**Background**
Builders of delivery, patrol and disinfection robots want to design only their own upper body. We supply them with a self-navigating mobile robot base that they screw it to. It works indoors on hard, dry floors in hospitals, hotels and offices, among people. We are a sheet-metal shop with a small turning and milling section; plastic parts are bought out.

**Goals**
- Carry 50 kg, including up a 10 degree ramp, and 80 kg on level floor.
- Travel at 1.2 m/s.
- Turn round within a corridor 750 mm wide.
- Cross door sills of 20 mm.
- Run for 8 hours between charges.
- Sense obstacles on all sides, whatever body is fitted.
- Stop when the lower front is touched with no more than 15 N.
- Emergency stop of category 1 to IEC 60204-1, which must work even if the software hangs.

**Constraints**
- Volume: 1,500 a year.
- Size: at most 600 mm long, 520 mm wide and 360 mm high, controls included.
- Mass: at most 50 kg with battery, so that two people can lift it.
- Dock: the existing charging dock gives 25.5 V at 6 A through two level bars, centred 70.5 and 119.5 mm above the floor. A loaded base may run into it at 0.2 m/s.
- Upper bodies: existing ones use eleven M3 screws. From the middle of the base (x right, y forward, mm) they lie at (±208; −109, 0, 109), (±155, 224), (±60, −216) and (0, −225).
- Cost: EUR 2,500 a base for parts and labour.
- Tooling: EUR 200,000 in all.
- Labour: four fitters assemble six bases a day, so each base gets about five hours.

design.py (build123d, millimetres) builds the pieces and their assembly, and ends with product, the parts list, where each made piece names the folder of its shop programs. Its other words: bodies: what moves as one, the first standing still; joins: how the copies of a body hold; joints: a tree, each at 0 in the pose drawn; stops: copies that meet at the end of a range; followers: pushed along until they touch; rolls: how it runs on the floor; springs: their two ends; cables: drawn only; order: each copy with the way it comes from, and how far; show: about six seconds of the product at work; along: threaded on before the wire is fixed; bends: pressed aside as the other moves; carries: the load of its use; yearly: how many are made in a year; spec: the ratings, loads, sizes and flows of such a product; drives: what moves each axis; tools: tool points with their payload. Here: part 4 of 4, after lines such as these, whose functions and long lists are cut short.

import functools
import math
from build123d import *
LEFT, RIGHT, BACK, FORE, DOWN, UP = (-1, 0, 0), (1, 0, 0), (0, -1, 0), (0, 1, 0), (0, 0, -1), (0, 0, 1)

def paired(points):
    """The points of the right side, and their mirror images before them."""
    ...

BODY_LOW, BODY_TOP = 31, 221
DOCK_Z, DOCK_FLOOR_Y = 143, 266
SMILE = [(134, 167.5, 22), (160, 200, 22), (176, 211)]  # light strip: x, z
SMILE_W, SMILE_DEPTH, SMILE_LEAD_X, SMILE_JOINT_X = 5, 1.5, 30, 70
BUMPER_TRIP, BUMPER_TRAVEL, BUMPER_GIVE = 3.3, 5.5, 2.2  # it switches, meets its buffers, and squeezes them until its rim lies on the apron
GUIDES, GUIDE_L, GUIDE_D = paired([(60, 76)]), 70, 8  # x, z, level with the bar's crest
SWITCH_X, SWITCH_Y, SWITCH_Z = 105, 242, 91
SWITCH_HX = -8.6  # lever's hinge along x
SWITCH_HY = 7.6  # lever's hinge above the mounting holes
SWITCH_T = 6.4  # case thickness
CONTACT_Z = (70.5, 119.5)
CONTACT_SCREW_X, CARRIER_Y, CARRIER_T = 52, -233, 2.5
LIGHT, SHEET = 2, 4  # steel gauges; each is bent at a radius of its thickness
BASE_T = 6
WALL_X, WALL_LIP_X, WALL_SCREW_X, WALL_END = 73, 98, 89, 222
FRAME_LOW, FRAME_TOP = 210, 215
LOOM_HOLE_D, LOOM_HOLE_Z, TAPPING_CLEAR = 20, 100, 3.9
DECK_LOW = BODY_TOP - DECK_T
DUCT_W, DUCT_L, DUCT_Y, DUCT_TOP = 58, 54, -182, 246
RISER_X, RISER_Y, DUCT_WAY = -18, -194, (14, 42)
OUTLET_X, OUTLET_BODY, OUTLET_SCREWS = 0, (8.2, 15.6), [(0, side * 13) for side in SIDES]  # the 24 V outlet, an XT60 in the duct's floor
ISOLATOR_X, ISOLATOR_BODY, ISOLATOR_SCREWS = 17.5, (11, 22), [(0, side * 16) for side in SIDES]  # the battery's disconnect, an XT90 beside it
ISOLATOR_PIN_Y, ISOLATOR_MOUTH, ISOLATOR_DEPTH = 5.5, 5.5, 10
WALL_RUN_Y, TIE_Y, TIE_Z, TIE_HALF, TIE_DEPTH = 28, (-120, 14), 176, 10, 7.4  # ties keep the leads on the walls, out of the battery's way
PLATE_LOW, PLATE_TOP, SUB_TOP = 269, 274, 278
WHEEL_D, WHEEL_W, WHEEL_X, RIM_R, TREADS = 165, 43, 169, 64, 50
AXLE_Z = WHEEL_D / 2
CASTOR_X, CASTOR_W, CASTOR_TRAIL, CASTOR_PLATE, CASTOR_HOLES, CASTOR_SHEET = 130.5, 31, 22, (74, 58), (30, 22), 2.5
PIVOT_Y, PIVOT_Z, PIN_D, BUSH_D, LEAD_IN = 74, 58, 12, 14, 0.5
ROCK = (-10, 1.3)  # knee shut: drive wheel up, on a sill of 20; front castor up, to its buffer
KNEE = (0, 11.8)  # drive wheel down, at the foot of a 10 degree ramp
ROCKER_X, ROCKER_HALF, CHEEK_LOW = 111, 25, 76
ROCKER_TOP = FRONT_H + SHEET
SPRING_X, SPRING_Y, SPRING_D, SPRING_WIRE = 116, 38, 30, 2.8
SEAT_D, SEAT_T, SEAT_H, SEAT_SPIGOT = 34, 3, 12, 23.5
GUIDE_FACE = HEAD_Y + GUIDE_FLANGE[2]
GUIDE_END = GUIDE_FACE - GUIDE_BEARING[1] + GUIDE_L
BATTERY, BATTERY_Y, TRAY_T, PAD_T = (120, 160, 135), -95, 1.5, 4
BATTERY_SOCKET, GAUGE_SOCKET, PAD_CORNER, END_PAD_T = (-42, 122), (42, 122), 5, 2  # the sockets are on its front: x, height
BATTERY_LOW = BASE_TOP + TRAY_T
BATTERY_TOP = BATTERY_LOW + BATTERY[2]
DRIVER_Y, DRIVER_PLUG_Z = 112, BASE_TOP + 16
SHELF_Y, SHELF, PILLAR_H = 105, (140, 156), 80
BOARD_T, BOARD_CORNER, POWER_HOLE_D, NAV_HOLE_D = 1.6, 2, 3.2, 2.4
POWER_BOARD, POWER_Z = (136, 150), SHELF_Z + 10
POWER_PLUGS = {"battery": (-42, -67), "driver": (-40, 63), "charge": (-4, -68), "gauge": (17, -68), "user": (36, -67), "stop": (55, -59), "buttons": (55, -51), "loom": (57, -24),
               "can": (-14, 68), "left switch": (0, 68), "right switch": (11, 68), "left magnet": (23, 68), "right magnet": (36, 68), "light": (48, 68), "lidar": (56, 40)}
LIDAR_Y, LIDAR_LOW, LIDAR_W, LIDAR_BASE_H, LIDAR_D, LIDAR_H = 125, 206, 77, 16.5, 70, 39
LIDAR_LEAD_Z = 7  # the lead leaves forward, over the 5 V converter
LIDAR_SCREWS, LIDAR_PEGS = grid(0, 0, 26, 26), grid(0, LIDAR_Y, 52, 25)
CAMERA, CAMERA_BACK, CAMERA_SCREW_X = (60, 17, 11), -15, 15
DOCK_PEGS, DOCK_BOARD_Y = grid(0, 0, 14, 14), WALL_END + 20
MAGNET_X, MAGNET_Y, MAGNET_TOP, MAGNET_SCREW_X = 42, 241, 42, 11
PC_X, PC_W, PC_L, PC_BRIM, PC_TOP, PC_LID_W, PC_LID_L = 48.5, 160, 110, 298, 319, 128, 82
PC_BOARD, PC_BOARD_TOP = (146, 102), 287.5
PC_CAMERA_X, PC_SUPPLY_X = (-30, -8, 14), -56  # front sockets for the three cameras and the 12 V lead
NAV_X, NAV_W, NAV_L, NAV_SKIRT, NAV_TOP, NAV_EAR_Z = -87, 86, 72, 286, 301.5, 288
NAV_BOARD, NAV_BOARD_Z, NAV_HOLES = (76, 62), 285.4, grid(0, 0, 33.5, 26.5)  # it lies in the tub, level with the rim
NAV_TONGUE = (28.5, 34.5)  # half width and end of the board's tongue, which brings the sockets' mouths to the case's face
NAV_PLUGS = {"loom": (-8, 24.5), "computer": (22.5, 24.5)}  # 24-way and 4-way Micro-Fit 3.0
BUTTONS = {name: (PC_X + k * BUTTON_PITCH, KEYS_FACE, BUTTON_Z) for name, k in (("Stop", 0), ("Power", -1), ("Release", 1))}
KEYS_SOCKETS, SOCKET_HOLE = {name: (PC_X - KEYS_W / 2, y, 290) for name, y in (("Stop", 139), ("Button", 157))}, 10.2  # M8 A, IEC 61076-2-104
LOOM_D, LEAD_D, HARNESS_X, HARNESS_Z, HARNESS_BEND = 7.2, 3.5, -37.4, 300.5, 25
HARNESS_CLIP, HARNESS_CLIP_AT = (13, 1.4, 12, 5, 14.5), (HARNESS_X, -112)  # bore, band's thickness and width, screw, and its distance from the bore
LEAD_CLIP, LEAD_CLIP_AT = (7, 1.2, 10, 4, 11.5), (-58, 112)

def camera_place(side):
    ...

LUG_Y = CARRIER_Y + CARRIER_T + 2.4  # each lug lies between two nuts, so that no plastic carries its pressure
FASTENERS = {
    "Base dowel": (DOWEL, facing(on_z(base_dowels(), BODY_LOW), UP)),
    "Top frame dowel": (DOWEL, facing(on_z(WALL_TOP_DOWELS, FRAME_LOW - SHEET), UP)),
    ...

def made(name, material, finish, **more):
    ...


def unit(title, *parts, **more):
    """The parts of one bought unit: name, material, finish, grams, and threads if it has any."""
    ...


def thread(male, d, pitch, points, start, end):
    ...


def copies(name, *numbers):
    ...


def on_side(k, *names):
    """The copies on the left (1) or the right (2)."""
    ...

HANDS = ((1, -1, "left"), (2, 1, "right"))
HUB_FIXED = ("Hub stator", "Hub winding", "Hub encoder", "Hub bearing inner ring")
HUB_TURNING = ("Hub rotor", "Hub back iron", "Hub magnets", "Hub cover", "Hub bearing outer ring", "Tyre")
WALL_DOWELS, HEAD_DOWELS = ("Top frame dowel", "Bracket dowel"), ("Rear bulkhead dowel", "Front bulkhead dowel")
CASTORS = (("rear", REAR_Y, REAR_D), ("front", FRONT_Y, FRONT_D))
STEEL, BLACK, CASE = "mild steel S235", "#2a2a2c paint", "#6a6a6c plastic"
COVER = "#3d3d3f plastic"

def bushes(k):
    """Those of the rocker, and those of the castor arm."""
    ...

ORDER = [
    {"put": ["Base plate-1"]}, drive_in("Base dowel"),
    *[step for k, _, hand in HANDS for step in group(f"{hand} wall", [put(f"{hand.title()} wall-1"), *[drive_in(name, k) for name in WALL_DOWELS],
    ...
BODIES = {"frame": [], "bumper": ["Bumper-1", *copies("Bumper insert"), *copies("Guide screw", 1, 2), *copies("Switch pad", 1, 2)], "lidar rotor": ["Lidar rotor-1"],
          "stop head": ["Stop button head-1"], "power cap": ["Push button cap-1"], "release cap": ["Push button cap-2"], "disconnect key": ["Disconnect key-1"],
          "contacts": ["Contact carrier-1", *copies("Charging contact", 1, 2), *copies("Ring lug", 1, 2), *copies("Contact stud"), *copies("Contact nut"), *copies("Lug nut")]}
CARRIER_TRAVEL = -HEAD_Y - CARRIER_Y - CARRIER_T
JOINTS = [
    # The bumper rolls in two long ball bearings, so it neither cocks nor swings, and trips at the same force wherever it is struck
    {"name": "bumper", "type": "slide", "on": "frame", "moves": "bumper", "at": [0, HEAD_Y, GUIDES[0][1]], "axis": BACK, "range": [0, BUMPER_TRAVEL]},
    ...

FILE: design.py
for k, side, hand in HANDS:
    BODIES[f"{hand} castor arm"] = [f"{hand.title()} castor arm-1", f"Arm cheek-{k}", *bushes(k)[1], *on_side(k, "Front castor plate", "Front castor nut", "Front castor screw")]
    BODIES[f"{hand} rocker"] = [f"{hand.title()} rocker-1", *bushes(k)[0], *on_side(k, "Saddle dowel", "Axle saddle", "Axle cap", "Clamp screw", "Spring seat", "Lower seat screw", *HUB_FIXED)]
    BODIES[f"{hand} wheel"] = on_side(k, *HUB_TURNING)
    BODIES[f"{hand} lever"] = [f"Switch lever-{k}"]
    JOINTS += [
        {"name": f"{hand} rocker", "type": "hinge", "on": "frame", "moves": f"{hand} castor arm", "at": [side * ROCKER_X, PIVOT_Y, PIVOT_Z], "axis": RIGHT, "range": ROCK},
        {"name": f"{hand} knee", "type": "hinge", "on": f"{hand} castor arm", "moves": f"{hand} rocker", "at": [side * ROCKER_X, PIVOT_Y, PIVOT_Z], "axis": RIGHT, "range": KNEE},
        {"name": f"{hand} wheel", "type": "hinge", "on": f"{hand} rocker", "moves": f"{hand} wheel", "at": [side * WHEEL_X, 0, AXLE_Z], "axis": LEFT},
        {"name": f"{hand} switch", "type": "hinge", "on": "frame", "moves": f"{hand} lever", "at": [side * (SWITCH_X + SWITCH_HX), SWITCH_Y + SWITCH_HY, SWITCH_Z + SWITCH_T / 2],
         "axis": [0, 0, -side], "range": [0, 10.5]}]
    for end, y, d in CASTORS:
        fork, roller = f"{hand} {end} fork", f"{hand} {end} roller"
        BODIES[fork], BODIES[roller] = [f"{end.title()} castor fork-{k}"], [f"{end.title()} castor wheel-{k}"]
        JOINTS += [
            {"name": f"{hand} {end} swivel", "type": "hinge", "on": f"{hand} castor arm" if end == "front" else "frame", "moves": fork, "at": [side * CASTOR_X, y, d + 8], "axis": UP},
            {"name": roller, "type": "hinge", "on": fork, "moves": roller, "at": [side * CASTOR_X, y + CASTOR_TRAIL, d / 2], "axis": LEFT}]


def lead(d, corners, finish="black rubber", bodies=()):
    """A cable along a polyline, its corners rounded at 3.5 diameters, or at a fourth number; bodies carry its first points, the frame the rest."""
    points = [Vector(p[:3]) for p in corners]
    ways = [(b - a).normalized() for a, b in zip(points, points[1:])]
    marks = [(points[0], ways[0])]
    for point, corner, before, after in zip(points[1:], corners[1:], ways, ways[1:]):
        reach = (*corner, 3.5 * d)[3] * math.tan(math.radians(before.get_angle(after)) / 2)
        marks += [(point - before * reach, before), (point + after * reach, after)]
    marks.append((points[-1], ways[-1]))
    return {"d": d, "finish": finish, "through": [[body, [round(v, 2) for v in point], [round(v, 3) for v in way]]
                                                  for body, (point, way) in zip([*bodies, *["frame"] * len(marks)], marks)]}


def into_power(name, height, shift=0):
    """The last two corners of a lead that comes down on a socket of the power board."""
    x, y = POWER_PLUGS[name]
    return [(x + shift, SHELF_Y + y, height), (x + shift, SHELF_Y + y, POWER_Z + BOARD_T)]


def along_wall(side, z, end, start=WALL_RUN_Y):
    return [(side * (WALL_X - TIE_DEPTH / 2), y, z) for y in (start, end)]


def in_harness(seat=None):
    """One lead of the harness, which rises through the duct, shadowing the lidar as one, and runs through its clip and between the boxes.
    The loom lies on top and five thin leads under it, in seats -2 to 2 from the left; all bend about the same centres."""
    bore, band = HARNESS_CLIP[:2]
    low, ring = PLATE_TOP + band + bore / 2, (bore - LEAD_D) / 2
    angle = 2 * math.asin(LEAD_D / 2 / ring) * (seat or 0)
    offset = Vector(0, 0, (bore - LOOM_D) / 2) if seat is None else Vector(math.sin(angle), 0, -math.cos(angle)) * ring
    points = [Vector(p) for p in ((HARNESS_X, 0, HARNESS_Z), (HARNESS_X, -60, HARNESS_Z), (HARNESS_X, HARNESS_CLIP_AT[1] + 14, low),
                                  (HARNESS_X, HARNESS_CLIP_AT[1] - 14, low), (RISER_X, RISER_Y, low), (RISER_X, RISER_Y, BODY_TOP))]
    ways, corners = [(b - a).normalized() for a, b in zip(points, points[1:])], []
    for point, before, after in zip(points[1:], ways, ways[1:]):
        mitre, inward = before + after, (after - before * after.dot(before)).normalized()
        shift = offset - before * (offset.dot(mitre) / before.dot(mitre))
        corners.insert(0, (*(point + shift), HARNESS_BEND - offset.dot(inward)))
        offset = shift - after * shift.dot(after)
    return corners


def up_duct(side, z, seat, end, start=WALL_RUN_Y):
    """Along a wall beside the battery, in behind it, and on in the harness as far as y = end."""
    run = in_harness(seat)
    (x, y, *_), (last_x, _, last_z, _) = run[0], run[-1]
    return [*along_wall(side, z, y, start), (x, y, z, HARNESS_BEND if seat is None else 20), *run, (last_x, end, last_z)]


def into_controller(name, turn):
    x, z = NAV_X + NAV_PLUGS[name][0], NAV_BOARD_Z + BOARD_T + 3.7
    return [(x, turn, z), (x, NAV_TONGUE[1], z)]


def to_computer(k):
    """A camera's lead from the left wall on; k counts the sockets from the left."""
    x, z, turn = PC_X + PC_CAMERA_X[k], PC_BOARD_TOP + 3.5, 102 + 4 * k
    run = up_duct(-1, 176.8 + 3.6 * k, -k, PC_L / 2 + 6, 120)
    return [*run, (run[-1][0], turn, run[-1][2] - 7), (x, turn, z), (x, PC_BOARD[1] / 2 + 1, z)]


def camera_lead(side, *corners):
    out = [tuple((camera_place(side) * Pos(-side * x, 0, CAMERA[2] / 2)).position) for x in (CAMERA[0] / 2, CAMERA[0] / 2 + 20)]
    return lead(LEAD_D, [*out, *corners, *to_computer(side + 1)])


def button_lead(name, plug, level, seat):
    """From the power board through both clips to a socket of the button box."""
    (x, y, z), (clip_x, clip_y), low = KEYS_SOCKETS[name], LEAD_CLIP_AT, PLATE_TOP + LEAD_CLIP[1] + LEAD_CLIP[0] / 2
    clip_x += (seat - 1.5) * LEAD_D
    run = up_duct(1, level, seat, 60 + 2 * seat, WALL_RUN_Y + 12 - 6 * seat)
    return lead(LEAD_D, [*into_power(plug, level)[::-1], *run, (run[-1][0], 76 + 4 * seat, 281), (clip_x, clip_y - 14 + 2 * seat, low), (clip_x, clip_y + 10, low), (clip_x, y, z), (x - 3, y, z)])


def in_button_box(socket, button, d, shift):
    (x, y, z), (end_x, face, end_z) = KEYS_SOCKETS[socket], BUTTONS[button]
    return lead(d, [(x + 15, y, z + shift / 4), (end_x + shift, y, z + shift / 4), (end_x + shift, face - 33, end_z)])


def to_disconnect(side):
    """The last corners of a battery lead, over the pack and up to a pole of the disconnect."""
    y, z = DUCT_Y + side * ISOLATOR_PIN_Y, BATTERY_TOP + 11
    return [(ISOLATOR_X + 10 * (1 - side), y + 40, z), (ISOLATOR_X, y, z), (ISOLATOR_X, y, DECK_LOW - 16)]


def from_battery(shift, y):
    return [(BATTERY_SOCKET[0] + shift, end, BATTERY_LOW + BATTERY_SOCKET[1]) for end in (BATTERY_Y + BATTERY[1] / 2 + 8, y)]


def through_grommet(name, dx, dz, y):
    return [(dx, 254, LOOM_HOLE_Z + dz), (dx, y, LOOM_HOLE_Z + dz), (dx, y, 152 + dz), *into_power(name, 152 + dz)]


# Rails: the battery's seven cells give 22.4 V (20 to 25.2), the nominal 24 V, and 560 Wh, or 9 hours at 62 W; its protection board cuts at 60 A.
#   Its plus lead runs through the disconnect in the duct (90 A); with the key pulled, all beyond it is dead, standby too.
#   On the power board each branch has a fuse of its own: 30 A peak and 14 A rated to the motor driver (30 A fuse, drive relay), 9.5 A to the outlet
#   (15 A breaker that resets itself, outlet relay), 12 V 2.2 A and 5 V 2 A from two converters (5 A fuse), and 0.5 A standby to the controller.
# Dock: 25.5 V 6 A through a 10 A fuse and blocking diodes straight to the pack, 3.59 V a cell. So a flat pack charges, and off the dock the contacts are dead.
#   The pack reports charge, current and temperature over CAN, by its gauge lead.
# Hub motors (6.7 A rated, 15 A peak each) with their Hall sensors and encoders: motor driver, one lead each through the hollow axle.
#   The driver takes its orders from the controller over CAN, by way of the loom and the power board. The CAN lead also feeds its logic (12 V 0.2 A, 0.5 A fuse), but not its bridges.
# Stop button, two channels in one screened lead. The second contact feeds the outlet relay and, in the CAN lead, the driver's stop input, on which the driver
#   brakes at 2.2 m/s2. The first is the only feed of the drive and precharge relays' coils. Once it is open, a capacitor keeps the drive relay in for about a second,
#   and then the drives are cut, whatever the controller does: stop category 1, IEC 60204-1. The driver's dynamic brake then shorts the windings, which resists pushing.
#   Drives and outlet have an arming line each. The controller clears both at a stop, and sets them again only when the release button is pressed.
# Power and release buttons, bumper switches, magnetic sensors (5 V) and light strip (12 V): sockets of the power board, and through the loom to the controller.
# Lidar (0.5 A, 1.5 A at start): its own lead, 0.13 m, to a five-pin JST XH socket beside the 5.08 V converter, so that 5.0 V arrive at start; only its serial link is in the loom.
# Computer (12 V 1.5 A with its fan and cameras): supply and serial link from the controller board; the 24-core loom has two cores for 12 V and three for ground.
# Depth and docking cameras (5 V 1 A in all): the computer's three front USB sockets. Its fan (12 V 0.1 A): a header on its own board.
# All leads that rise through the duct unplug outside the three boxes, so that plate and hatch lift off for the battery.
# Each lead is one line that ends at its socket
CABLES = [
    lead(4.5, [*from_battery(-3.6, 38), into_power("battery", 0, -3.6)[1]]),
    lead(4.5, [*from_battery(3.6, 12), (BATTERY_SOCKET[0] + 3.6, 12, 193), *to_disconnect(1)], "red rubber"),
    lead(4.5, [*to_disconnect(-1)[::-1], (ISOLATOR_X + 20, -20, 185), *into_power("battery", 185, 3.6)], "red rubber"),
    lead(3, [(GAUGE_SOCKET[0], BATTERY_Y + BATTERY[1] / 2 + 8, BATTERY_LOW + GAUGE_SOCKET[1]), *into_power("gauge", BATTERY_LOW + GAUGE_SOCKET[1])]),
    lead(7, [(-24, DRIVER_Y + 72, DRIVER_PLUG_Z), *[(POWER_PLUGS["driver"][0], 217.5, z) for z in (DRIVER_PLUG_Z, 172)], *into_power("driver", 172)], "red rubber"),
    lead(3, [(10, DRIVER_Y + 72, DRIVER_PLUG_Z), (10, 197, DRIVER_PLUG_Z), (POWER_PLUGS["can"][0], 197, 85), (POWER_PLUGS["can"][0], 197, 152), *into_power("can", 152)]),
    *[lead(6, [(side * (WHEEL_X - 8), 0, AXLE_Z), (side * 81, 0, AXLE_Z), (side * 46, 0, AXLE_Z), (side * 24, 4, DRIVER_PLUG_Z), (side * 24, DRIVER_Y - 72, DRIVER_PLUG_Z)],
           bodies=[f"{hand} rocker"] * 2) for _, side, hand in HANDS],
    *[lead(3, [(CONTACT_SCREW_X - 7, LUG_Y + 2, z), (x, LUG_Y + 2, z), (x, -204.5, z), (x, -204.5, level), *along_wall(-1, level, -204.5)[::-1], (-25, WALL_RUN_Y, level),
               *into_power("charge", level, shift)], finish, ["contacts"])
      for x, z, level, shift, finish in zip((32, 28.5), CONTACT_Z, (170.7, 167.6), (2.5, -2.5), ("red rubber", "black rubber"))],
    lead(LOOM_D, [*into_power("loom", 174.8)[::-1], *up_duct(1, 174.8, None, 96), *into_controller("loom", 96)]),
    lead(3, [(0, LIDAR_Y + LIDAR_W / 2 + 4, LIDAR_LOW + LIDAR_LEAD_Z), (0, 179, LIDAR_LOW + LIDAR_LEAD_Z), (0, 179, 188), *into_power("lidar", 160)]),
    camera_lead(-1, (-22, 196, 187)), camera_lead(1, (14, 192, 199.5), (-25, 186, 199.5)),
    lead(LEAD_D, [(0, DOCK_BOARD_Y - 5, DOCK_Z), (0, 214, DOCK_Z), (-6, 214, 195), *to_computer(1)]),
    *[lead(2.5, [(side * (SWITCH_X - 8), SWITCH_Y - 7, SWITCH_Z + 3.2), (side * 75, SWITCH_Y - 7, SWITCH_Z + 3.2), (side * 35, 254, SWITCH_Z + 5),
                 *through_grommet(f"{hand} switch", side * 4, 0, 206 + 2 * side)])
      for _, side, hand in HANDS],
    *[lead(2.5, [(side * MAGNET_X, MAGNET_Y + 7, MAGNET_TOP - 5), (side * MAGNET_X, 257, MAGNET_TOP - 5), (side * 20, 257, 70), *through_grommet(f"{hand} magnet", side * 2, -4, 198 + 2 * side)])
      for _, side, hand in HANDS],
    lead(2.5, [(SMILE_LEAD_X, 267, SMILE[0][1]), (SMILE_LEAD_X, 200, SMILE[0][1]), *into_power("light", SMILE[0][1])]),
    button_lead("Stop", "stop", 183.8, 2), button_lead("Button", "buttons", 180.2, 1),
    in_button_box("Stop", "Stop", 2.5, 0), in_button_box("Button", "Power", 1.5, 4), in_button_box("Button", "Release", 1.5, -4),
    lead(5, [(OUTLET_X, DUCT_Y - 3.6, DECK_LOW - 13), (OUTLET_X, DUCT_Y - 3.6, 168.6), *along_wall(1, 168.6, DUCT_Y - 3.6)[::-1], *into_power("user", 168.6)], "red rubber"),
    lead(3, [*into_controller("computer", 62)[::-1], (PC_X + PC_SUPPLY_X, 62, PC_BOARD_TOP + 3.5), (PC_X + PC_SUPPLY_X, PC_BOARD[1] / 2, PC_BOARD_TOP + 3.5)]),
]

SWIVELS = [f"{hand} {end} swivel" for _, _, hand in HANDS for end, _, _ in CASTORS]

product = {
    "name": "Mobile robot base",
    "yearly": 1500,
    "pieces": {
        **made("Base plate", STEEL, BLACK), **made("Left wall", STEEL, "zinc steel"), **made("Right wall", STEEL, "zinc steel"),
        **made("Rear bulkhead", STEEL, "zinc steel"), **made("Front bulkhead", STEEL, "zinc steel"), **made("Top frame", "aluminium 6061-T6", "aluminium"),
        **made("Wheel liner", STEEL, BLACK), **made("Castor bracket", STEEL, "zinc steel"), **made("Castor gusset", STEEL, "zinc steel"),
        **made("Bump bracket", STEEL, "zinc steel"), **made("Left castor arm", STEEL, BLACK), **made("Right castor arm", STEEL, BLACK), **made("Arm cheek", STEEL, BLACK),
        **made("Left rocker", "steel S355MC", BLACK), **made("Right rocker", "steel S355MC", BLACK), **made("Pivot bracket", STEEL, "zinc steel"),
        **made("Pivot pin", "steel C45", "blackened steel"), **made("Axle saddle", "aluminium 6061-T6", "aluminium"), **made("Axle cap", STEEL, "zinc steel"),
        **made("Spring seat", "aluminium 6061-T6", "aluminium"), **made("Rocker spring", "spring steel", "blackened steel"),
        **made("Battery tray", STEEL, "zinc steel"), **made("Battery strap", STEEL, "zinc steel"),
        **made("Battery pad", "foam", "black foam"), **made("Battery end pad", "foam", "black foam"),
        **made("Board shelf", STEEL, "zinc steel"), **made("Power board", "FR4", "green"), **made("Lidar plate", STEEL, "zinc steel"),
        **made("Camera bracket", STEEL, "zinc steel"), **made("Magnet bracket", "aluminium 5052-H32", "aluminium"),
        **made("Bumper", "ABS", "#1f1f21 plastic"), **made("Bumper spring", "stainless steel 304", "stainless steel"),
        **made("Apron", "ABS", COVER), **made("Front cover", "ABS", COVER), **made("Rear cover", "ABS", COVER), **made("Side cover", "ABS", "#c9d0d8 paint"),
        **made("Depth window", "acrylic", "#101014 plastic"), **made("Docking window", "acrylic", "clear"),  # the dark panes pass infrared
        **made("Contact carrier", "PC-ABS V0", COVER), **made("Charging contact", "brass C260", "nickel"), **made("Contact cushion", "rubber EPDM", "black rubber"),
        **made("Deck", "aluminium 5052-H32", "#3d3d3f paint"), **made("Hatch", "aluminium 5052-H32", "#3d3d3f paint"), **made("Cable duct", "ABS", "#2c2c2e plastic"),
        **made("Post", "free-cutting steel 11SMnPb30", "blackened steel"), **made("Payload plate", "aluminium 6061-T6", "#8c8c8e anodised aluminium"),
        **made("Sub-plate", "aluminium 6061-T6", "#58585a anodised aluminium"), **made("Computer base", "ABS V0", CASE), **made("Computer lid", "ABS V0", CASE),
        **made("Controller tray", STEEL, "#6a6a6c paint"), **made("Controller tub", "ABS V0", "#3a3a3c plastic"), **made("Controller lid", "ABS V0", CASE),
        **made("Controller board", "FR4", "green"), **made("Button box", STEEL, BLACK),
        **unit("brushless hub servo motor 6.5 inch, 24 V 160 W, 7 N m, with Hall sensors and 1400-line encoder",
               ("Hub stator", "steel", "steel", 950), ("Hub winding", "copper", "copper", 400), ("Hub encoder", "FR4", "green", 12),
               ("Hub bearing inner ring", "steel", "steel", 14), ("Hub bearing outer ring", "steel", "steel", 25), ("Hub rotor", "aluminium", "aluminium", 305),
               ("Hub back iron", "steel", "steel", 415), ("Hub magnets", "neodymium", "nickel", 195), ("Hub cover", "aluminium", "aluminium", 160), ("Tyre", "rubber", "black rubber", 380)),
        **unit("swivel castor, top plate 74 x 58, 63.5 x 31 rubber, 80 kg", ("Rear castor plate", "zinc steel", "zinc steel", 125),
               ("Rear castor fork", "zinc steel", "zinc steel", 185), ("Rear castor wheel", "rubber", "black rubber", 105)),
        **unit("swivel castor, top plate 74 x 58, 75 x 31 rubber, 90 kg", ("Front castor plate", "zinc steel", "zinc steel", 125),
               ("Front castor fork", "zinc steel", "zinc steel", 205), ("Front castor wheel", "rubber", "black rubber", 145)),
        **unit("flanged composite bush 12 x 14 x 5, flange 20", ("Pivot bush", "mild steel strip with sintered bronze and PTFE lining", "tin-plated steel", 2.7)),
        **unit("shaft circlip DIN 471 12 x 1, groove 11.5 x 1.1", ("Circlip", "spring steel", "blackened steel", 0.5), flexible=True),
        **unit("rubber stop buffer 20 x 15 with an M6 tapped steel insert", ("Buffer", "rubber", "black rubber", 10, thread(False, 6, 1, [(0, 0)], 0, 7))),
        **unit("polyurethane stop buffer 20 x 10, 90 Shore A, with an M6 x 6 stud", ("Stop buffer", "polyurethane rubber", "black rubber", 9, thread(True, 6, 1, [(0, 0)], 0, -6))),
        **unit("male-female hexagon standoff M4 x 80 + 6, 7 across flats, brass",
               ("Shelf pillar", "brass", "brass", 28.5, thread(True, 4, 0.7, [(0, 0)], 0, -BASE_T) + thread(False, 4, 0.7, [(0, 0)], PILLAR_H, PILLAR_H - 8))),
        **unit("LiFePO4 battery pack 24 V, 7 cells of 25 Ah, in an insulating sleeve, with 60 A protection board, thermistor and CAN gauge", ("Battery", "PVC", "#2457a6 plastic", 5000)),
        **unit("two-channel hub servo driver 24 V, 15 A rated and 30 A peak a channel, CAN, with stop input, dynamic brake and separate logic supply input", ("Motor driver", "aluminium", "black anodised aluminium", 480)),

        **unit("time-of-flight lidar RPLIDAR S2 with its brushless scanner motor, 5 V 2.5 W", ("Lidar case", "PC", "#1c1c1e plastic", 130, thread(False, 3, 0.5, LIDAR_SCREWS, 0, 4.5)), ("Lidar rotor", "PC", "black plastic", 55)),
        **unit("structured-light depth camera, USB 3, 5 V 2 W", ("Depth camera", "aluminium", "black anodised aluminium", 28, thread(False, 3, 0.5, paired([(CAMERA_SCREW_X, 0)]), 0, 5))),
        **unit("camera module 38 x 38, USB 2, 5 V 1 W", ("Docking camera", "FR4", "black plastic", 16)),
        **unit("magnetic strip sensor 5 V, 35 mm range", ("Magnetic sensor", "ABS", "black plastic", 12, thread(False, 3, 0.5, paired([(MAGNET_SCREW_X, 0)]), 0, -6))),
        **unit("subminiature microswitch with lever, 20 x 10, 5 A, solder", ("Bumper switch", "pbt", "black plastic", 1.3),
               ("Switch lever", "stainless steel 301", "stainless steel", 0.15), ("Switch terminals", "brass", "silver-plated", 0.28)),
        **unit("XT60 panel socket with two M3 nuts, 30 A", ("Outlet", "PA6", "yellow plastic", 7, thread(False, 3, 0.5, OUTLET_SCREWS, 0, -4))),
        **unit("XT90-S anti-spark battery disconnect, 90 A: panel socket with two M3 nuts, and loop key",
               ("Disconnect socket", "PA6", "yellow plastic", 12, thread(False, 3, 0.5, ISOLATOR_SCREWS, 0, -4)), ("Disconnect key", "PA6", "red plastic", 14)),
        **{name: piece for socket, title in (("Stop", "4 pins, panel, front mount, 30 V"), ("Button", "3 pins, panel, front mount, 60 V")) for name, piece in unit(
            f"circular connector M8 A, {title}, 3 A", (f"{socket} socket", "brass, nickel plated", "nickel", 6.3, thread(True, 10, 0.75, [(0, 0)], 0, -12)),
            (f"{socket} socket nut", "brass, nickel plated", "nickel", 1, thread(False, 10, 0.75, [(0, 0)], -LIGHT, -LIGHT - 2.5))).items()},
        **unit("nylon P-clip 13 mm, 12 wide, M5, black", ("Harness clip", "pa6", "black plastic", 1.4)),
        **unit("nylon P-clip 7 mm, 10 wide, M4, black", ("Lead clip", "pa6", "black plastic", 0.7)),
        **unit("shoulder screw 4 x 10, M3, 12.9", ("Carrier screw", "alloy steel 12.9", "blackened steel", 2.1, thread(True, 3, 0.5, [(0, 0)], -1.2, -7))),
        **unit("cable tie 3.6 x 140, nylon, 180 N", ("Cable tie", "pa66", "natural white nylon", 0.7), flexible=True),
        **unit("shoulder screw 8 x 70, M6, ISO 7379, 12.9, hardened and ground", ("Guide screw", "alloy steel 12.9", "blackened steel", 35, thread(True, 6, 1, [(0, 0)], -2.4, -11))),
        **unit("flanged linear ball bearing LMH8LUU, 8 x 15 x 45", ("Guide bearing", "bearing steel", "steel", 45)),
        **unit("self-adhesive EPDM foam pad 10 x 8", ("Switch pad", "foam", "black foam", 0.1)),
        **unit("nylon snap-in cable grommet for a 20 mm hole, 4 mm panel", ("Bulkhead grommet", "PA6", "black plastic", 0.8), flexible=True),
        **unit("side-bending LED light strip 5 mm, 12 V 2 W", ("Light strip", "PVC", "#dfe8f0 plastic", 6)),
        **unit("bare crimp ring terminal M3, 1.5-2.5 mm2", ("Ring lug", "copper, tinned", "tin", 0.6)),
        **unit("RK3399 single-board computer, 3.5 inch, 12 V 12 W, with heat sink and 40 mm fan 12 V 1 W", ("Computer board", "FR4", "green", 75), ("Computer sockets", "steel", "nickel", 25),
               ("Computer heat sink", "aluminium", "black anodised aluminium", 38), ("Computer fan", "PBT", "black plastic", 13)),
        **unit("metal emergency stop button 16 mm, 30 mm head, twist release, 2 NC", ("Stop button body", "stainless steel 304", "stainless steel", 18, thread(True, 16, 1, [(0, 0)], -0.5, -9.5)),
               ("Stop button head", "aluminium", "#c4161c anodised aluminium", 16), ("Stop button nut", "nickel brass", "nickel", 2.4, thread(False, 16, 1, [(0, 0)], -LIGHT, -LIGHT - 3))),
        **unit("panel push button 16 mm, momentary, flush, 3 A", ("Push button body", "stainless steel 304", "stainless steel", 13.7, thread(True, 16, 1, [(0, 0)], 0, -15)),
               ("Push button cap", "stainless steel 304", "stainless steel", 2.3), ("Push button nut", "nickel brass", "nickel", 2.4, thread(False, 16, 1, [(0, 0)], -LIGHT, -LIGHT - 3))),
        **{name: {"bought": size, **({"finish": "blackened steel"} if name in ("Rear cover screw", "Deck screw", "Side cover top screw", "Brow screw", "Hatch screw", "Button box screw", "Computer lid screw") else {})}
           for name, (size, _) in FASTENERS.items()},
    },
    "bodies": BODIES,
    "joins": [
        *[[standoff, f"{sheet}-1", "press"] for name, sheet in (("Board standoff", "Board shelf"), ("Docking standoff", "Front bulkhead"), ("Deck standoff", "Top frame"),
                                                               ("Lidar standoff", "Lidar plate"), ("Controller standoff", "Controller tray"))
          for standoff in copies(name)],
        *[[nut, sheet, "press"] for k, _, hand in HANDS for name, sheet in (("Rear castor nut", f"Castor bracket-{k}"),
                                                                           ("Liner nut", f"Wheel liner-{k}"), ("Camera bracket nut", f"Camera bracket-{k}")) for nut in on_side(k, name)],
        *[[stud, f"Charging contact-{k}", "press"] for k in (1, 2) for stud in copies("Contact stud", k, k + 2)],
        *[[insert, "Bumper-1", "press"] for insert in copies("Bumper insert")],  # knurled, and melted in with a hot tip
        *[[bush, f"{hand.title()} rocker-1", "press"] for k, _, hand in HANDS for bush in bushes(k)[0]],  # split, and sold 0.05 over their H7 seat
        *[[bush, cheek, "press"] for k, side, hand in HANDS for bush, cheek in zip(bushes(k)[1][::side], (f"{hand.title()} castor arm-1", f"Arm cheek-{k}"))],
        *[[f"Arm cheek-{k}", f"{hand.title()} castor arm-1", "weld"] for k, _, hand in HANDS],  # MIG, before the seats are reamed
        *[[f"Castor gusset-{k}", f"Castor bracket-{k}", "weld"] for k in (1, 2)],  # MIG, before the zinc and the clinch nuts
        *[[dowel, "Base plate-1", "press"] for dowel in copies("Base dowel")],
        *[[dowel, f"{hand.title()} wall-1", "press"] for k, _, hand in HANDS for dowel in on_side(k, *WALL_DOWELS)],
        *[[f"{name}-1", "Right wall-1", "press"] for name in HEAD_DOWELS],
        *[[dowel, f"Axle saddle-{k}", "press"] for k in (1, 2) for dowel in on_side(k, "Saddle dowel")],
        *[[tie, f"{hand.title()} wall-1", "tie"] for k, _, hand in HANDS for tie in copies("Cable tie", 2 * k - 1, 2 * k)],
        *[[pad, "Bumper-1", "glue"] for pad in copies("Switch pad", 1, 2)],
        *[[cushion, "Rear bulkhead-1", "glue"] for cushion in copies("Contact cushion", 1, 2)],
        *[[pane, "Front cover-1", "glue"] for pane in ("Depth window-1", "Depth window-2", "Docking window-1", "Light strip-1")],
        *[[f"Bulkhead grommet-{k}", "Front bulkhead-1", "snap"] for k in (1, 2)],
        *[[pad, "Battery-1", "glue"] for pad in ("Battery pad-1", *copies("Battery end pad", 1, 2))],
        ["Computer sockets-1", "Computer board-1", "solder"], ["Computer heat sink-1", "Computer board-1", "glue"],
    ],
    "joints": JOINTS,
    "stops": [*[{"joint": f"{hand} {joint}", "at": end, "between": pair} for k, _, hand in HANDS for joint, end, pair in (
                  ("rocker", ROCK[0], [f"{hand.title()} rocker-1", f"Stop buffer-{2 * k - 1}"]), ("rocker", ROCK[1], [f"{hand.title()} castor arm-1", f"Stop buffer-{2 * k}"]),
                  ("knee", KNEE[0], [f"{hand.title()} rocker-1", f"{hand.title()} castor arm-1"]), ("knee", KNEE[1], [f"Axle cap-{k}", f"Stop buffer-{k + 4}"]))],
              {"joint": "bumper", "at": 0, "between": ["Guide screw-1", "Guide bearing-1"]}, {"joint": "bumper", "at": BUMPER_TRAVEL, "between": ["Bumper-1", "Buffer-1"]},
              {"joint": "contacts", "at": 0, "between": ["Contact carrier-1", "Carrier screw-1"]}, {"joint": "contacts", "at": CARRIER_TRAVEL, "between": ["Contact carrier-1", "Rear bulkhead-1"]},
              {"joint": "disconnect", "at": 0, "between": ["Disconnect key-1", "Disconnect socket-1"]}],
    "bends": [[cushion, "Contact carrier-1"] for cushion in copies("Contact cushion", 1, 2)],
    "followers": [{"joint": f"{hand} switch", "between": [f"Switch lever-{k}", f"Switch pad-{k}"], "toward": -1} for k, _, hand in HANDS],
    "springs": [*[{"copy": f"Rocker spring-{k}", "from": [f"{hand} rocker", [side * SPRING_X, SPRING_Y, ROCKER_TOP + SEAT_T]], "to": ["frame", [side * SPRING_X, SPRING_Y, FRAME_LOW - SEAT_T]]}
                  for k, side, hand in HANDS],
                *[{"copy": f"Bumper spring-{k}", "from": ["frame", [x, GUIDE_FACE, z]], "to": ["bumper", [x, GUIDE_END, z]]} for k, (x, z) in enumerate(GUIDES, 1)]],
    "rolls": {"along": FORE, "wheels": [*[[f"{hand} wheel", f"Tyre-{k}"] for k, _, hand in HANDS],
                                        *[[f"{hand} {end} roller", f"{end.title()} castor wheel-{k}"] for k, _, hand in HANDS for end, _, _ in CASTORS]]},
    "drives": [*[{"joint": f"{hand} wheel", "by": [f"Hub stator-{k}", f"Hub rotor-{k}"], "rated": 7, "peak": 15, "speed": 834, "brake": False} for k, _, hand in HANDS],
               {"joint": "lidar", "by": ["Lidar case-1", "Lidar rotor-1"], "rated": 0.005, "peak": 0.015, "speed": 3600, "brake": False}],  # its torque is an estimate
    "tools": [{"on": "Payload plate-1", "at": [0, 0, PLATE_TOP], "payload_kg": 50}],
    "carries": [{"on": ["Payload plate-1"], "newtons": 785}],  # 80 kg on flat concrete
    "cables": CABLES,
    "order": ORDER,
    "show": [{"move": {"power button": 2.5}, "seconds": 0.3},
             {"move": {"power button": 0, "lidar": 720}, "seconds": 0.6},
             {"move": {"roll": 70, **dict.fromkeys(SWIVELS, 180), "lidar": 1800}, "seconds": 0.9},
             {"move": {"roll": 500, "lidar": 3600}, "seconds": 1.6},
             {"move": {"bumper": BUMPER_TRAVEL, "lidar": 3960}, "seconds": 0.4},
             {"move": {"bumper": 0, "roll": 430, **dict.fromkeys(SWIVELS, 360), "lidar": 5040}, "seconds": 0.9},
             {"move": {"roll": 0, "lidar": 6840}, "seconds": 1.6}, {"move": {"stop button": 4.2}, "seconds": 0.3}],
    "spec": {"size": [465, 545, PC_TOP], "grams": 41500, "volts": 24, "watts": 62, "run_hours": 8},
}
